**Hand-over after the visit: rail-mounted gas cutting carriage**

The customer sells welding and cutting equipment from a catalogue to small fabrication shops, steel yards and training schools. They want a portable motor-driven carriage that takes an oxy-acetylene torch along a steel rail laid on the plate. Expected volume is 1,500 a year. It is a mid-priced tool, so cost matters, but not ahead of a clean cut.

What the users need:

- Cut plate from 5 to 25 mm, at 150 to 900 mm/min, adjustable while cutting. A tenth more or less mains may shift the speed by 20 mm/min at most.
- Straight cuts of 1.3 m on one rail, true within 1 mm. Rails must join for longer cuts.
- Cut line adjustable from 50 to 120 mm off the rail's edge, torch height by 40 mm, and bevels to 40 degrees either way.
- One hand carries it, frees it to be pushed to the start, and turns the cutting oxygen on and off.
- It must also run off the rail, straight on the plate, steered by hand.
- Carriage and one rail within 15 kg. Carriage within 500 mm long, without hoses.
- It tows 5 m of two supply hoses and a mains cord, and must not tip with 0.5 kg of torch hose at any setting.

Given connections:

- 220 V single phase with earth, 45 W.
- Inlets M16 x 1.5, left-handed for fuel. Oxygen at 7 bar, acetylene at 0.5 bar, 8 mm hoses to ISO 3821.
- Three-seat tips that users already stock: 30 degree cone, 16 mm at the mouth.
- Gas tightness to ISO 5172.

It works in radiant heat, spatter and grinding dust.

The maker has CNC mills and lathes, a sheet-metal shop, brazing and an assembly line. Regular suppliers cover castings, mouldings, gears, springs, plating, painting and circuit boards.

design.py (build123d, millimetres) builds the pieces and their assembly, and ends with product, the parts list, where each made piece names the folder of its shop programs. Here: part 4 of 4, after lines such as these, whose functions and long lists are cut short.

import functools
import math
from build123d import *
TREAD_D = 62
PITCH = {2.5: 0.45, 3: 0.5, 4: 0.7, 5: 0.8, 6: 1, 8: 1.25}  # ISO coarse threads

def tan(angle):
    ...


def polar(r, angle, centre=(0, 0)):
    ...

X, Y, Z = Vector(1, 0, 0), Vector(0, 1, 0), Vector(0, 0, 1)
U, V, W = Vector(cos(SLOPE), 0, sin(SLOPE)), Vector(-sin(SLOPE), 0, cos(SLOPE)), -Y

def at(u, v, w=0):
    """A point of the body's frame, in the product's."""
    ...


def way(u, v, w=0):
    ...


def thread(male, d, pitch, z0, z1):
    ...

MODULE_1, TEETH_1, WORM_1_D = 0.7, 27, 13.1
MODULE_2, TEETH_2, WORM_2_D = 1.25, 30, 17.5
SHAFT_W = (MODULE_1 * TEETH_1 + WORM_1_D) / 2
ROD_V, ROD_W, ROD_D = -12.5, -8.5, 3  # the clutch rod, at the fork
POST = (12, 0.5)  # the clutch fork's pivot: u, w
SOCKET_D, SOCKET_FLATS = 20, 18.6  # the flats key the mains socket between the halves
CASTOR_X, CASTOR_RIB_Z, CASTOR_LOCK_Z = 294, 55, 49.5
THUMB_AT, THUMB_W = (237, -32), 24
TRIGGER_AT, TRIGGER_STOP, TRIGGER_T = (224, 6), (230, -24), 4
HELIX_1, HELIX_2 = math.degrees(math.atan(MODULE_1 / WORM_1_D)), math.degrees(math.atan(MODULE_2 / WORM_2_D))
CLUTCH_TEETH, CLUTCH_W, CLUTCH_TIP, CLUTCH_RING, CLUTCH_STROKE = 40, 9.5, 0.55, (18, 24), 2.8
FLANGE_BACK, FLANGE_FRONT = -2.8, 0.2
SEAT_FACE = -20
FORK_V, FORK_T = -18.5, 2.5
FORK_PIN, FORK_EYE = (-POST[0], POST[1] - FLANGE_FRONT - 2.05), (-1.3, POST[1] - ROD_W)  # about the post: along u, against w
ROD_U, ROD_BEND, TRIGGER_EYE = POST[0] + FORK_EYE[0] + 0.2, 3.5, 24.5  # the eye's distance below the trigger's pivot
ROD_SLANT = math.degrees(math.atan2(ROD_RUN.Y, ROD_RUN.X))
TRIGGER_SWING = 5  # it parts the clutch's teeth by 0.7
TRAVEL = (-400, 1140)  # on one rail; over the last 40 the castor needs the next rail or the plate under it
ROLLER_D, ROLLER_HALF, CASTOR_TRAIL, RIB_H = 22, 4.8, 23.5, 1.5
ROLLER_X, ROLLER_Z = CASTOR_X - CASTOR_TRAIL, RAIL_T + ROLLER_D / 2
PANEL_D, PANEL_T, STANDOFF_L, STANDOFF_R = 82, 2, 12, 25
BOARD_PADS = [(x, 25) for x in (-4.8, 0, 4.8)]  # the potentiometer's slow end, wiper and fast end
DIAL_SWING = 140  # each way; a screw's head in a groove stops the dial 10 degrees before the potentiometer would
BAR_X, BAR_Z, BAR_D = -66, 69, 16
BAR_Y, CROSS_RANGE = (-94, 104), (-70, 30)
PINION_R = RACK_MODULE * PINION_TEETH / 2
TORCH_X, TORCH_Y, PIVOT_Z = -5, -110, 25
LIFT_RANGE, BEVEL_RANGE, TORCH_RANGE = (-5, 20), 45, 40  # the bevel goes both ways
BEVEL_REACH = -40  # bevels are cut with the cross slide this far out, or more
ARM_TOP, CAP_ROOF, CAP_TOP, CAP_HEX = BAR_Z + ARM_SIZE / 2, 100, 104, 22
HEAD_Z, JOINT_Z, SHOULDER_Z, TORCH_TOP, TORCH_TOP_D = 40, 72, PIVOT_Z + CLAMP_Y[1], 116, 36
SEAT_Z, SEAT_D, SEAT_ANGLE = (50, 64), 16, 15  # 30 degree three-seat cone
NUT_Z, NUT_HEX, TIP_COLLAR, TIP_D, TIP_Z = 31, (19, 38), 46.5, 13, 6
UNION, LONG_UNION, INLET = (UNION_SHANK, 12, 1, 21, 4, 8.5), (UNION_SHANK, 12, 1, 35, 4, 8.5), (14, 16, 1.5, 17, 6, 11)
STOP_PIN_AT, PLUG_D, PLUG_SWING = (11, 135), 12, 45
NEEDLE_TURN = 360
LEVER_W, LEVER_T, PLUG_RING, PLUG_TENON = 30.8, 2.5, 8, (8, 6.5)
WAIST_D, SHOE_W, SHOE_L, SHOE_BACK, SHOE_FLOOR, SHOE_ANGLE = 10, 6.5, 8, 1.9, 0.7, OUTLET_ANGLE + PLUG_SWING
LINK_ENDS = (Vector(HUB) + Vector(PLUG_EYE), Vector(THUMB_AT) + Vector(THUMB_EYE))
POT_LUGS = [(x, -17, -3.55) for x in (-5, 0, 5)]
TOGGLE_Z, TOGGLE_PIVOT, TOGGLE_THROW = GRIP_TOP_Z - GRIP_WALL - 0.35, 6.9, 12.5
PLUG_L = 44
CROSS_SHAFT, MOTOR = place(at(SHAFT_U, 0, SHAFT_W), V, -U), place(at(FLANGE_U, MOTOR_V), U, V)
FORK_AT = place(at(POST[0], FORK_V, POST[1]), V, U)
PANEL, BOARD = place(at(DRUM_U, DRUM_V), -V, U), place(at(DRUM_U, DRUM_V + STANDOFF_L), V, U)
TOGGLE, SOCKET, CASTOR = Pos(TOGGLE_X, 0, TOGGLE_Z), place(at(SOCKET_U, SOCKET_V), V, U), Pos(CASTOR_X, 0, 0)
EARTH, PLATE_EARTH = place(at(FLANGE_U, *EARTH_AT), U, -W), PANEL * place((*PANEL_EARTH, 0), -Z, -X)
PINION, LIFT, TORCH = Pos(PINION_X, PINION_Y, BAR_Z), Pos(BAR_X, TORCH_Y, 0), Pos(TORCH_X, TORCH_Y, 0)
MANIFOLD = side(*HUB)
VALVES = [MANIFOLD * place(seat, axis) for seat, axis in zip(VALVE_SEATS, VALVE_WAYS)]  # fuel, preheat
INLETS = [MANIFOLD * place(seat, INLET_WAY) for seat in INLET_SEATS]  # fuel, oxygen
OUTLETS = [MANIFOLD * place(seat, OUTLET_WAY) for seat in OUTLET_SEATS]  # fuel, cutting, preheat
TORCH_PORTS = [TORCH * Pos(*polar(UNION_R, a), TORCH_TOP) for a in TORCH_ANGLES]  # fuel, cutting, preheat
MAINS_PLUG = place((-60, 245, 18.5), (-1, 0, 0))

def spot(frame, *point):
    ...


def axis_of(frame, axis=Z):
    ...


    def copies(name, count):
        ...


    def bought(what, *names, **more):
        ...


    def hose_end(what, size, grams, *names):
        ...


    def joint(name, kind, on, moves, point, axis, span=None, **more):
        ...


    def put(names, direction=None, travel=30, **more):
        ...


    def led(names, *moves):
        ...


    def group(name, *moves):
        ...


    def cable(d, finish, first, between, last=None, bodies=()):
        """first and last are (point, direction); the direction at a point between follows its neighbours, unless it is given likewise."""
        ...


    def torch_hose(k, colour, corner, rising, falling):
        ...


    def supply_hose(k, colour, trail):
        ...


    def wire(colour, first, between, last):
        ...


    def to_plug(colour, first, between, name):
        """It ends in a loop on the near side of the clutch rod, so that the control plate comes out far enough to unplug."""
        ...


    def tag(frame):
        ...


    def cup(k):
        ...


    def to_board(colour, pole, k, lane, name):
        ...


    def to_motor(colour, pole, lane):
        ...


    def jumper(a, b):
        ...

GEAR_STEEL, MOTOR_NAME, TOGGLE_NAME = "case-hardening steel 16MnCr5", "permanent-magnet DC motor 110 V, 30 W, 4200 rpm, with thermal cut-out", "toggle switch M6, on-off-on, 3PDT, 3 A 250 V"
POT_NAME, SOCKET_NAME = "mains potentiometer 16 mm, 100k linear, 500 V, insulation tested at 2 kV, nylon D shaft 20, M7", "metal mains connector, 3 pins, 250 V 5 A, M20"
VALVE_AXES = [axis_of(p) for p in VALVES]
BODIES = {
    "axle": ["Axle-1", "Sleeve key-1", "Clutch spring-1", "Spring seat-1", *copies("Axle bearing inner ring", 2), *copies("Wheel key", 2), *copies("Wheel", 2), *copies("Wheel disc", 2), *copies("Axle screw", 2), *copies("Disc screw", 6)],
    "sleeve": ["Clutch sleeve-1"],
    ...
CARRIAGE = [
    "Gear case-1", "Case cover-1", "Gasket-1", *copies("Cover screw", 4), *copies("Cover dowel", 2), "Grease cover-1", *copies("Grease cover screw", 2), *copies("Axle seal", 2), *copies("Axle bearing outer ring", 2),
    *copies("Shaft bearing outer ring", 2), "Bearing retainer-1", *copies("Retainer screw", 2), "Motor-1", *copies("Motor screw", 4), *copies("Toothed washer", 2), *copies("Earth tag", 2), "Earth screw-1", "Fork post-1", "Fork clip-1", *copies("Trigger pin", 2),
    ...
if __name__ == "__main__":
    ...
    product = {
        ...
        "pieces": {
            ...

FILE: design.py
            **bought(POT_NAME, "Potentiometer", material="zinc steel", finish="zinc steel", grams=6.5, threads=[thread(True, 7, 0.75, 1, 7)]),
            **bought(POT_NAME, "Potentiometer shaft", material="PA6-GF30", finish="black plastic", grams=0.8),
            **bought(POT_NAME, "Potentiometer nut", material="nickel brass", finish="nickel", grams=0.8, threads=[thread(False, 7, 0.75, PANEL_T, PANEL_T + 2.5)]),
            **bought(TOGGLE_NAME, "Toggle switch", material="brass", finish="nickel", grams=6, threads=[thread(True, 6, 0.75, 0.5, 9)]),
            **bought(TOGGLE_NAME, "Toggle lever", material="brass", finish="chrome", grams=0.9),
            **bought("push-on cap for a toggle lever", "Toggle cap", material="PVC", finish="black plastic", grams=0.5),
            **bought(SOCKET_NAME + ", rear-mounted panel socket with two flats", "Mains socket", material="zinc", finish="chrome", grams=16, threads=[thread(True, SOCKET_D, 1, 0, 13)]),
            **bought("serrated lock washer 20.3 x 26 x 0.8", "Socket washer", material="spring steel", finish="zinc steel", grams=1),  # it bonds the socket's shell to the earthed body
            **bought("panel nut M20 x 1", "Socket nut", material="brass", finish="nickel", grams=3.6, threads=[thread(False, 20, 1, 0, 3)]),
            **bought(SOCKET_NAME + ", cord plug with clamp", "Cord plug", material="zinc", finish="chrome", grams=34, threads=[thread(False, 20, 1, 5, 13)]),
            **bought("earthed mains plug 250 V 16 A on a rubber cord 3 x 0.75 mm2", "Mains plug", material="rubber", finish="black rubber", grams=45),
            **bought("bare crimp ring terminal M4, 0.5-1.5 mm2", "Earth tag", material="copper, tinned", finish="tin", grams=0.56),
            **bought("serrated lock washer DIN 6798 A 4.3", "Toothed washer", material="spring steel", finish="zinc steel", grams=0.14),
            **bought("keyed terminal header MSTBVA, 6 poles, 5.08 mm, 320 V 12 A", "Board header", material="PA6", finish="green plastic", grams=2.5),
            **bought("keyed terminal plug MSTB, 6 poles, 5.08 mm, 320 V 12 A", "Board plug", material="PA6", finish="green plastic", grams=9.9),
            **bought("three-seat cutting tip for acetylene, size 1", "Cutting tip", material="copper", finish="copper", grams=62),
            **hose_end("hose tail 5 mm with ferrule and union nut M12 x 1", UNION, 21, "Oxygen hose end"),
            **hose_end("hose tail 5 mm with ferrule and union nut M12 x 1, left hand", UNION, 21, "Fuel hose end"),
            **hose_end("hose tail 8 mm with union nut M16 x 1.5", INLET, 32, "Oxygen supply end"),
            **hose_end("hose tail 8 mm with union nut M16 x 1.5, left hand", INLET, 32, "Fuel supply end"),
            **bought("acetylene hose ISO 3821, 8 x 14, EPDM", "Fuel hose", material="EPDM rubber", finish="#c85a28 rubber", grams=2.8),
            **bought("oxygen hose ISO 3821, 8 x 14, EPDM", "Oxygen hose", material="EPDM rubber", finish="black rubber", grams=2.8),
            **bought("worm-drive hose clip 10 to 16", "Hose clip", material="stainless steel", finish="stainless steel", grams=6),
            **bought("PVC tape 13 wide, wound round the hoses", "Hose tape", material="PVC", finish="#1f4fb4 plastic", grams=0.7),
        },

        "bodies": {"rail": ["Rail-1"], "carriage": CARRIAGE, **BODIES},
        "joins": [
            *[[a, b, "press"] for a, b in [
                ("Axle seal-1", "Gear case-1"), ("Axle seal-2", "Case cover-1"), ("Axle bearing inner ring-1", "Axle-1"), ("Axle bearing inner ring-2", "Axle-1"), ("Motor plug-1", "Motor-1"),
                ("Shaft bearing inner ring-1", "Worm shaft-1"), ("Shaft bearing inner ring-2", "Worm shaft-1"), ("Cover dowel-1", "Gear case-1"), ("Cover dowel-2", "Gear case-1"),
                ("Worm wheel pin-1", "Worm shaft-1"), ("Worm pin-1", "Motor worm-1"), ("Fork pin-1", "Clutch fork-1"), ("Body dowel-1", "Far half-1"), ("Trigger pin-1", "Far half-1"), ("Trigger pin-2", "Far half-1"),
                ("Toggle cap-1", "Toggle lever-1"), ("Castor stem-1", "Castor fork-1"), ("Pinion bush-1", "Bar holder-1"), ("Handle pin-1", "Pinion-1"), ("Bevel stop pin-1", "Lift ram-1"),
                ("Pivot pin-1", "Torch clamp-1"), ("Plug stop pin-1", "Distributor-1"), ("Knob pin-1", "Valve needle-1"), ("Knob pin-2", "Valve needle-2")]],
            *[[a, b, "snap"] for a, b in [("Fork clip-1", "Fork post-1"), ("Stem clip-1", "Castor stem-1"), ("Roller clip-1", "Roller pin-1"), ("Plug clip-1", "Valve plug-1")]],
            ["Board header-1", "Speed board-1", "solder"], ["Board plug-1", "Board header-1", "snap"],
            *[step for k, gas in enumerate(("Fuel", "Oxygen")) for step in ([f"{gas} hose-1", f"{gas} supply end-1", "press"], [f"Hose clip-{k + 1}", f"{gas} hose-1", "clamp"])],
            # the gas joints are silver-brazed by torch, with rings of filler in the tubes' sockets; the plug's bore is reamed after that, and all is degreased and leak-tested
            *[[tube, b, "solder"] for tube in copies("Gas tube", 3) for b in ("Torch head-1", "Torch barrel-1")],
            *[[a, "Torch barrel-1", "solder"] for a in ("Torch head-1", "Fuel union-2", "Oxygen union-2", "Oxygen union-3")],
            *[[a, "Distributor-1", "solder"] for a in ("Fuel union-1", "Oxygen union-1", "Long union-1", "Fuel inlet-1", "Oxygen inlet-1")],
        ],
        "joints": [
            joint("travel", "slide", "rail", "carriage", at(0, 0), X, TRAVEL, lifts_off=True),
            joint("axle", "hinge", "carriage", "axle", at(0, 0), Y),
            joint("worm wheel", "hinge", "carriage", "worm wheel", at(0, 0, SHAFT_W), Y),  # it turns on the axle
            joint("cross shaft", "hinge", "carriage", "cross shaft", CROSS_SHAFT.position, V),
            joint("rotor", "hinge", "carriage", "rotor", MOTOR.position, U),
            joint("clutch", "slide", "axle", "sleeve", at(0, 0), Y, (0, CLUTCH_STROKE)),
            joint("trigger", "hinge", "carriage", "trigger", at(*TRIGGER_AT), W, (0, TRIGGER_SWING), holds_by="hand"),
            joint("clutch rod", "slide", "carriage", "rod", at(ROD_U, ROD_V, ROD_W), U),  # it hangs in the slots of fork and trigger
            joint("clutch fork", "hinge", "carriage", "fork", FORK_AT.position, V),
            joint("castor", "hinge", "carriage", "castor", (CASTOR_X, 0, CASTOR_LOCK_Z), Z, holds_by=["Castor lock screw-1", "Castor stem-1"], after={"travel": TRAVEL[1]}),  # it swivels anywhere off the rail
            joint("roller", "hinge", "castor", "roller", (ROLLER_X, 0, ROLLER_Z), Y),
            joint("toggle", "hinge", "carriage", "toggle", spot(TOGGLE, 0, 0, TOGGLE_PIVOT), Y, (-TOGGLE_THROW, TOGGLE_THROW), holds_by=["Toggle lever-1", "Toggle switch-1"]),
            joint("speed", "hinge", "carriage", "dial", PANEL.position, V, (-DIAL_SWING, DIAL_SWING), holds_by=["Potentiometer shaft-1", "Potentiometer-1"]),
            joint("cross slide", "slide", "carriage", "bar", (BAR_X, 0, BAR_Z), Y, CROSS_RANGE),
            joint("cross handle", "hinge", "carriage", "pinion", PINION.position, Z, holds_by=["Pinion wave washer-1", "Pinion bush-1"]),
            joint("lift knob", "hinge", "bar", "lift screw", spot(LIFT, 0, 0, CAP_TOP), -Z, [360 * z / PITCH[8] for z in LIFT_RANGE], holds_by=["Lift wave washer-1", "Lift cap-1"]),
            joint("lift", "slide", "bar", "ram", spot(LIFT, 0, 0, BAR_Z), Z, LIFT_RANGE),
            joint("bevel", "hinge", "ram", "clamp", spot(LIFT, 0, 0, PIVOT_Z), X, (-BEVEL_RANGE, BEVEL_RANGE), holds_by=["Bevel screw-1", "Pivot pin-1"], after={"cross slide": BEVEL_REACH}),
            joint("torch height", "slide", "clamp", "torch", spot(TORCH, 0, 0, JOINT_Z), Z, (0, TORCH_RANGE), holds_by=["Torch clamp-1", "Torch barrel-1"], comes_out=True),  # it is clamped in the first 25, and the rest is its way out
            *[joint(f"{gas} valve", "screw", "carriage", f"{gas} needle", VALVES[k].position, VALVE_AXES[k], (-NEEDLE_TURN, NEEDLE_TURN), pitch=PITCH[5], holds_by=[f"{gas.title()} O-ring-1", f"Valve bonnet-{k + 1}"])
              for k, gas in enumerate(("fuel", "preheat"))],
            joint("cutting oxygen", "hinge", "carriage", "plug", MANIFOLD.position, W, (-PLUG_SWING, 0), holds_by=["Plug O-ring-1", "Distributor-1"]),
            joint("valve link", "hinge", "plug", "link", at(LINK_ENDS[0].X, LINK_ENDS[0].Y, LEVER_W), W),
            joint("thumb lever", "hinge", "carriage", "thumb lever", at(*THUMB_AT, THUMB_W), W, holds_by=["Thumb wave washer-1", "Thumb lever-1"]),
        ],
        "stops": [
            *[{"joint": "trigger", "at": a, "between": ["Trigger-1", "Trigger pin-2"]} for a in (0, TRIGGER_SWING)],
            *[{"joint": "speed", "at": s * DIAL_SWING, "between": ["Dial-1", "Dial stop screw-1"]} for s in (-1, 1)],
            *[{"joint": "cross slide", "at": y, "between": ["Cross bar-1", "Key screw-1"]} for y in CROSS_RANGE],
            {"joint": "lift", "at": LIFT_RANGE[0], "between": ["Lift ram-1", "Gib screw-1"]},
            {"joint": "lift", "at": LIFT_RANGE[1], "between": ["Lift ram-1", "Torch arm-1"]},
            *[{"joint": "bevel", "at": a, "between": ["Torch clamp-1", "Bevel stop pin-1"]} for a in (-BEVEL_RANGE, BEVEL_RANGE)],
            *[{"joint": "cutting oxygen", "at": a, "between": ["Plug lever-1", "Plug stop pin-1"]} for a in (0, -PLUG_SWING)],
        ],
        "loops": [
            {"between": ["link", "thumb lever"], "at": tuple(at(LINK_ENDS[1].X, LINK_ENDS[1].Y, LEVER_W)), "axis": tuple(W)},
            {"between": ["trigger", "rod"], "type": "slot", "at": tuple(at(TRIGGER_AT[0], TRIGGER_AT[1] - TRIGGER_EYE)), "axis": tuple(W), "along": tuple(V)},
            {"between": ["fork", "rod"], "type": "slot", "at": tuple(at(POST[0] + FORK_EYE[0], FORK_V + 1, ROD_W)), "axis": tuple(V), "along": tuple(axis_of(FORK_AT, Vector(FORK_EYE).normalized()))},
        ],
        "couples": [
            {"follows": "axle", "drive": "travel", "ratio": 360 / (math.pi * TREAD_D), "between": ["Wheel-1", "Rail-1"], "friction": True},
            {"follows": "roller", "drive": "travel", "ratio": 360 / (math.pi * ROLLER_D), "between": ["Castor roller-1", "Rail-1"], "friction": True},
            {"follows": "worm wheel", "drive": "axle", "ratio": 1, "between": ["Axle worm wheel-1", "Clutch sleeve-1"]},  # only while the trigger is let go
            {"follows": "cross shaft", "drive": "worm wheel", "ratio": TEETH_2, "between": ["Worm shaft-1", "Axle worm wheel-1"]},
            {"follows": "rotor", "drive": "cross shaft", "ratio": TEETH_1, "between": ["Motor worm-1", "Shaft worm wheel-1"]},
            {"follows": "cross handle", "drive": "cross slide", "ratio": -180 / (math.pi * PINION_R), "between": ["Pinion-1", "Cross bar-1"]},
            {"follows": "lift", "drive": "lift knob", "ratio": PITCH[8] / 360, "between": ["Lift ram-1", "Lift screw-1"]},
        ],
        "followers": [{"joint": "clutch", "between": ["Clutch sleeve-1", "Fork pin-1"], "toward": -1}],
        "springs": [{"copy": "Clutch spring-1", "from": ["axle", tuple(at(0, 0, SEAT_FACE))], "to": ["sleeve", tuple(at(0, 0, FLANGE_BACK))]}],
        "drives": [{"joint": "travel", "by": ["Motor-1", "Motor rotor-1"], "rated": 20, "peak": 24, "speed": 16.8, "brake": False}],  # what the knurled treads pass; motor and worms would give 400 N
        "tools": [{"on": "Cutting tip-1", "at": (TORCH_X, TORCH_Y, TIP_Z), "payload_kg": 0.5}],
        # Mains, 220 V AC, 0.4 A: cord, socket, the board's plug and its plug-in fuse, T500mA, then the toggle's first pole and back; neutral straight to that plug; earth to gear case and control plate.
        # Motor rail, 0 to 110 V DC, 0.4 A: half waves from the board's 8 A thyristor, through the toggle's two reversing poles to the motor's plug.
        # A stalled motor draws 1.1 to 2 A rms and blows the fuse; its own cut-out takes a lesser overload.
        # The potentiometer, on three wires, sets the back voltage up to which the thyristor fires. The toggle's middle position stops the drive; there is no brake, encoder or sensor.
        # Wires are PTFE insulated for 600 V, 0.5 mm2, and 0.75 mm2 for earth. They are made up on the bench as one loom, with socket, toggle, plugs and tags.
        # The torch hoses are 415, 420 and 430 long. At full reach and bevel, with the torch raised and bends of three diameters, they need 375, 385 and 415.
        "cables": [
            torch_hose(0, "#c8372d", 0, [(18, -136, 251), (35, -156, 327)], [(47, -85, 368), (57, -57, 349), (69, -28, 311)]),
            torch_hose(1, "black", 240, [(0, -127, 251), (15, -146, 336)], [(39, -75, 371), (52, -40, 353), (65, -12, 318)]),
            torch_hose(2, "#3f62c4", 120, [(2, -143, 243), (19, -160, 306)], [(39, -79, 360), (47, -26, 335), (62, 5, 301)]),
            supply_hose(0, "#c85a28", [(11, -10, 240), (-40, 0, 245), (-98, 30, 212), (-141, 70, 150), (-185, 160, 40), (-215, 270, 7), (-277, 515, 7), (-260, 630, 25), (-185, 650, 42), (-133, 720, 7)]),
            supply_hose(1, "black", [(9, 15, 240), (-42, 26, 245), (-92, 54, 210), (-128, 90, 148), (-166, 172, 40), (-196, 275, 7), (-258, 515, 7), (-248, 618, 38), (-180, 638, 58), (-115, 712, 7)]),
            cable(7, "black rubber", (spot(SOCKET, 0, 0, PLUG_L), V), [(0, 2, 212), (-36, 34, 216), (-90, 90, 150), (-135, 140, 50), (-160, 205, 20)], (spot(MAINS_PLUG, 0, 0, 56), -axis_of(MAINS_PLUG))),
            to_plug("brown", cup(0), [at(104, 46, 2), at(140, 43.5, 3), at(192, 43.5, 3), at(203, 28, 2)], "live"),
            to_plug("blue", cup(1), [at(100, 46, 5), at(140, 43.5, 6), at(192, 43.5, 6), at(205, 28, 12)], "neutral"),
            wire("green", cup(2), [at(84, 47, -10), at(72, 47, -16)], tag(EARTH)),
            wire("green", cup(2), [at(100, 45, -8), at(130, 39, -16), at(180, 39, -16), at(194, 38, -16), at(204, 26, -16), at(204, -12, -17), at(192, -26, -18), at(176, -19, -17), at(158, -28, -15), at(145, -39, -4), (at(141.7, -48), -V), (at(141.7, -55), -V)], tag(PLATE_EARTH)),
            to_board("black", 2, 1, 0, "minus"), to_board("red", 1, 1, 1, "plus"), to_board("brown", 0, 0, 2, "switched"), to_board("brown", 0, 1, 3, "fused"),
            to_motor("red", 1, 4), to_motor("black", 2, 5),
            jumper((0, 0), (0, 2)), jumper((1, 0), (2, 2)), jumper((2, 0), (1, 2)),
            *[wire("white", (spot(PANEL, *p), -W), [spot(PANEL, p[0], -22.5, -6)], (spot(BOARD, *pad, 0), V)) for p, pad in zip(POT_LUGS, BOARD_PADS)],
        ],
        "order": [
            put("Gear case-1"),
            put("Axle seal-1", W),
            group("cross shaft", put("Worm shaft-1"), put("Shaft worm wheel-1", V), put("Worm wheel pin-1", -U, 15), put(["Shaft bearing inner ring-1", "Shaft bearing outer ring-1"], V),
                  put(["Shaft bearing inner ring-2", "Shaft bearing outer ring-2"], -V), put("Bearing retainer-1", -V)),
            put("@cross shaft", -V, 70),
            put(copies("Retainer screw", 2), -V, 15),
            group("axle", put("Axle-1"), put("Sleeve key-1", U, 10), put("Axle worm wheel-1", W, 60), put(["Axle bearing inner ring-1", "Axle bearing outer ring-1"], W, 40)),
            put("@axle", -W, 90, lead=math.pi * MODULE_2 * TEETH_2 / tan(HELIX_2), at=tuple(at(0, 0))),
            put("Fork post-1", -V, 20),
            group("fork", put("Clutch fork-1"), put("Fork pin-1", V, 10)),
            led("@fork", V * 4.7, -W * 50),
            put("Fork clip-1", -W, 40),
            led("Clutch rod-1", V * 6.2, way(*polar(70, ROD_SLANT))),
            put("Clutch sleeve-1", -W, 70),
            put("Clutch spring-1", -W, 60),
            put("Spring seat-1", -W, 40),
            put(["Axle bearing inner ring-2", "Axle bearing outer ring-2"], -W, 40),
            put("Motor worm-1", path=[tuple(U * 7 * math.pi * MODULE_1), tuple(U * 30)], lead=math.pi * MODULE_1, at=tuple(MOTOR.position)),
            put(["Motor-1", "Motor rotor-1"], U, 50),
            put("Worm pin-1", -W, 40),
            put(copies("Motor screw", 4), U, 15),
            put(copies("Cover dowel", 2), -W, 12),
            put("Gasket-1", -W, 40),
            group("cover", put("Case cover-1"), put("Axle seal-2", -W, 12)),
            put("@cover", -W, 40),
            put(copies("Cover screw", 4), -W, 20),
            put("Toothed washer-1", U, 10), put("Earth tag-1", U, 10), put("Earth screw-1", U, 10),
            put("Grease cover-1", W, 15), put(copies("Grease cover screw", 2), W, 10),
            put("Far half-1", -W, 50),
            put(copies("Flange screw", 4)[::2], U, 15),
            put(["Body dowel-1", *copies("Trigger pin", 2)], W, 20),
            put("Trigger-1", W),
            group("toggle", put(["Toggle switch-1", "Toggle lever-1"]), put("Toggle nut-1", Z, 25), put("Toggle cap-1", Z, 12)),
            put("@toggle", W),
            put("Mains socket-1", W), put("Motor plug-1", U, 8),
            put("Drum liner-1", W, 50),
            group("castor", put("Castor fork-1"), put("Castor roller-1", -X), put("Roller pin-1", W, 25), put("Roller clip-1", -X, 10), put("Castor stem-1", Z, 20), put("Castor socket-1", Z), put("Stem clip-1", -X, 12)),
            put("@castor", W),
            put("Near half-1", W, 60),
            put(copies("Flange screw", 4)[1::2], U, 15),
            put([*copies("Body screw", 6), "Castor lock screw-1"], W, 25),
            put("Socket washer-1", V, 15), put("Socket nut-1", V, 15),
            put("Nameplate-1", W, 10), put(copies("Nameplate screw", 2), W, 10),
            put("Inner shield-1", W), put(copies("Shield spacer", 2), W, 10), put("Outer shield-1", W), put(copies("Shield screw", 2), W, 15),
            put(copies("Wheel key", 2), U, 6),
            *[step for k, s in enumerate((1, -1)) for step in (put(f"Wheel-{k + 1}", W * s, 20), put(f"Wheel disc-{k + 1}", W * s, 10), put([f"Axle screw-{k + 1}", *copies("Disc screw", 6)[3 * k:3 * k + 3]], W * s, 15))],
            group("control", put("Control plate-1"), put(["Potentiometer-1", "Potentiometer shaft-1"], V, 25), put("Potentiometer nut-1", -V, 22), put(copies("Standoff", 3), V, 10),
                  put(copies("Standoff screw", 2), -V, 10), put("Dial stop spacer-1", -V, 10), put("Dial stop screw-1", -V, 15),
                  put("Plate earth screw-1", -V, 10), put("Toothed washer-2", V, 10), put("Earth tag-2", V, 10), put("Plate earth nut-1", V, 10),
                  group("board", put("Speed board-1"), put("Board header-1", V, 10)), put("@board", V, 10), put(copies("Board screw", 3), V, 10),
                  put("Board plug-1", V, 15)),  # it hangs on the wires, and is plugged in at the drum's mouth
            put("@control", -V, 40),
            put(copies("Control plate screw", 4), -V, 10),
            put("Dial-1", -V, 20), put("Dial screw-1", W, 40),
            put("Bracket-1", V, 10), put(copies("Bracket screw", 2), V, 12),
            *[group(f"{gas} valve", put(f"Valve needle-{k}"), put(f"{gas.title()} O-ring-1", -axis, 20), put(f"Valve bonnet-{k}", axis, 35), put(f"Bonnet seal-{k}", -axis, 20), put(f"{gas.title()} knob-1", axis, 15), put(f"Knob pin-{k}", V, 12))
              for k, gas, axis in zip((1, 2), ("fuel", "preheat"), VALVE_AXES)],
            group("plug", put("Valve plug-1"), put("Plug O-ring-1", -W, 45), *[put(name, way(*polar(1, SHOE_ANGLE)), 10) for name in ("Shoe O-ring-1", "Valve shoe-1")]),
            group("distributor", put("Distributor-1"), put(["Fuel inlet-1", "Oxygen inlet-1"], axis_of(INLETS[0]), 10), put(["Fuel union-1", "Long union-1", "Oxygen union-1"], axis_of(OUTLETS[0]), 10),
                  put("@fuel valve", VALVE_AXES[0], 20), put("@preheat valve", VALVE_AXES[1], 20), put("Plug stop pin-1", W, 12), put("@plug", W, 65), put("Gland O-ring-1", -W, 10), put("Gland washer-1", -W, 10), put("Plug clip-1", -U, 20),
                  put("Plug lever-1", W, 10), put("Lever washer-1", W, 10), put("Lever screw-1", W, 12)),
            put("@distributor", V, 40), put(copies("Block screw", 2), U, 15),
            put("Thumb lever-1", W, 15), put("Thumb wave washer-1", W, 10), put("Thumb screw-1", W, 25),
            put("Valve link-1", W, 20), led("Link nut-1", -W * 5, -U * 25, W * 25), led("Link nut-2", -W * 5, -V * 50, W * 35),
            put("Weight spacer-1", -W, 20), put("Counterweight-1", -W, 20), put("Weight screw-1", -W, 120),
            put("Bar holder-1", -X, 20), put(copies("Holder screw", 3), -X, 50),
            group("lift screw", put("Lift cap-1"), put("Lift screw-1", -Z, 55), put("Lift wave washer-1", Z, 25), put("Lift knob-1", Z, 25), put("Knob washer-1", Z, 10), put("Knob screw-1", Z, 12)),
            group("bevel", put("Lift ram-1"), put("Bevel stop pin-1", X, 10), put("Pivot pin-1", -X, 45), put("Torch clamp-1", X, 20), put("Bevel screw-1", -Y, 15), put("Clamp screw-1", X, 25)),
            group("arm", put("Torch arm-1"), put("@lift screw", Z, 30), put("@bevel", -Z, 30), put("Gib screw-1", -X, 15), put("Gib nut-1", -X, 10), put("Cross bar-1", Y, 50), put("Arm screw-1", Z, 20)),
            put("@arm", -Y, 130),
            put("Key screw-1", -X, 15), put("Key nut-1", -X, 10),
            put("Pinion-1", Z, 45), put("Pinion bush-1", Z, 70), put("Pinion wave washer-1", Z, 12), put("Wing handle-1", Z, 12), put("Handle pin-1", X, 15),
            put("Radius rod-1", Z), put("Radius rod screw-1", -X, 15),
            group("torch", put("Torch head-1"), put(copies("Gas tube", 3), Z, 10), put("Torch barrel-1", Z, 15), put(["Fuel union-2", "Oxygen union-2", "Oxygen union-3"], Z, 10), put("Cutting tip-1", -Z), put("Tip nut-1", -Z, 45)),
            put("@torch", Z, 90),
            put(["Fuel hose end-2", "Oxygen hose end-3", "Oxygen hose end-4"], Z, 12),
            put(["Fuel hose end-1", *copies("Oxygen hose end", 2)], axis_of(OUTLETS[0]), 12),
            put(["Fuel supply end-1", "Oxygen supply end-1"], axis_of(INLETS[0]), 12),
            put(["Fuel hose-1", "Oxygen hose-1"], axis_of(INLETS[0]), 25),
            put(copies("Hose clip", 2), axis_of(INLETS[0]), 20),
            put("Hose tape-1", in_place="wound"),
            put("Cord plug-1", V, 15), put("Mains plug-1", Z, 30),
            put("Rail-1", -Z, 20),  # the carriage is set down on the rail
        ],
        "show": [
            {"move": {"cutting oxygen": -PLUG_SWING, "lift knob": 4320, "cross slide": CROSS_RANGE[0], "trigger": TRIGGER_SWING}, "seconds": 1},
            {"move": {"bevel": 30, "trigger": 0}, "seconds": 0.7},
            {"move": {"bevel": -30, "lift knob": 0, "cross slide": BEVEL_REACH, "fuel valve": 180, "preheat valve": 180}, "seconds": 1.1},
            {"move": {"cutting oxygen": 0, "toggle": TOGGLE_THROW, "speed": 90}, "seconds": 0.6},
            {"move": {"travel": 800}, "seconds": 3.2, "steady": True},
        ],
        "spec": {
            "grams": 11500,
            "volts": 220, "watts": 45,
            "mates": [["Oxygen inlet-1", "M16x1.5"], ["Fuel inlet-1", "M16x1.5"]],  # the second is left-handed
            "loads": [{"in": "Distributor-1", "bar": 7}, {"in": "Torch barrel-1", "bar": 7}, {"joint": "axle", "newton_metres": 3}],
            "flows": [
                {"of": "acetylene", "bar": 0.5, "in": tuple(spot(INLETS[0], 0, 0, 5)), "out": tuple(spot(OUTLETS[0], 0, 0, 10)), "open": {"fuel valve": NEEDLE_TURN}, "shut": {"fuel valve": -NEEDLE_TURN}},
                {"of": "oxygen", "bar": 7, "in": tuple(spot(INLETS[1], 0, 0, 5)), "out": tuple(spot(OUTLETS[2], 0, 0, 10)), "open": {"preheat valve": NEEDLE_TURN}, "shut": {"preheat valve": -NEEDLE_TURN}},
                {"of": "oxygen", "bar": 7, "in": tuple(spot(INLETS[1], 0, 0, 5)), "out": tuple(spot(OUTLETS[1], 0, 0, 10)), "open": {"cutting oxygen": 0}, "shut": {"cutting oxygen": -PLUG_SWING}, "bore": 2},
                {"of": "oxygen", "bar": 7, "in": tuple(spot(TORCH_PORTS[1], 0, 0, 10)), "out": tuple(spot(TORCH, 0, 0, SEAT_Z[0])), "bore": 2},
            ],
        },
    }
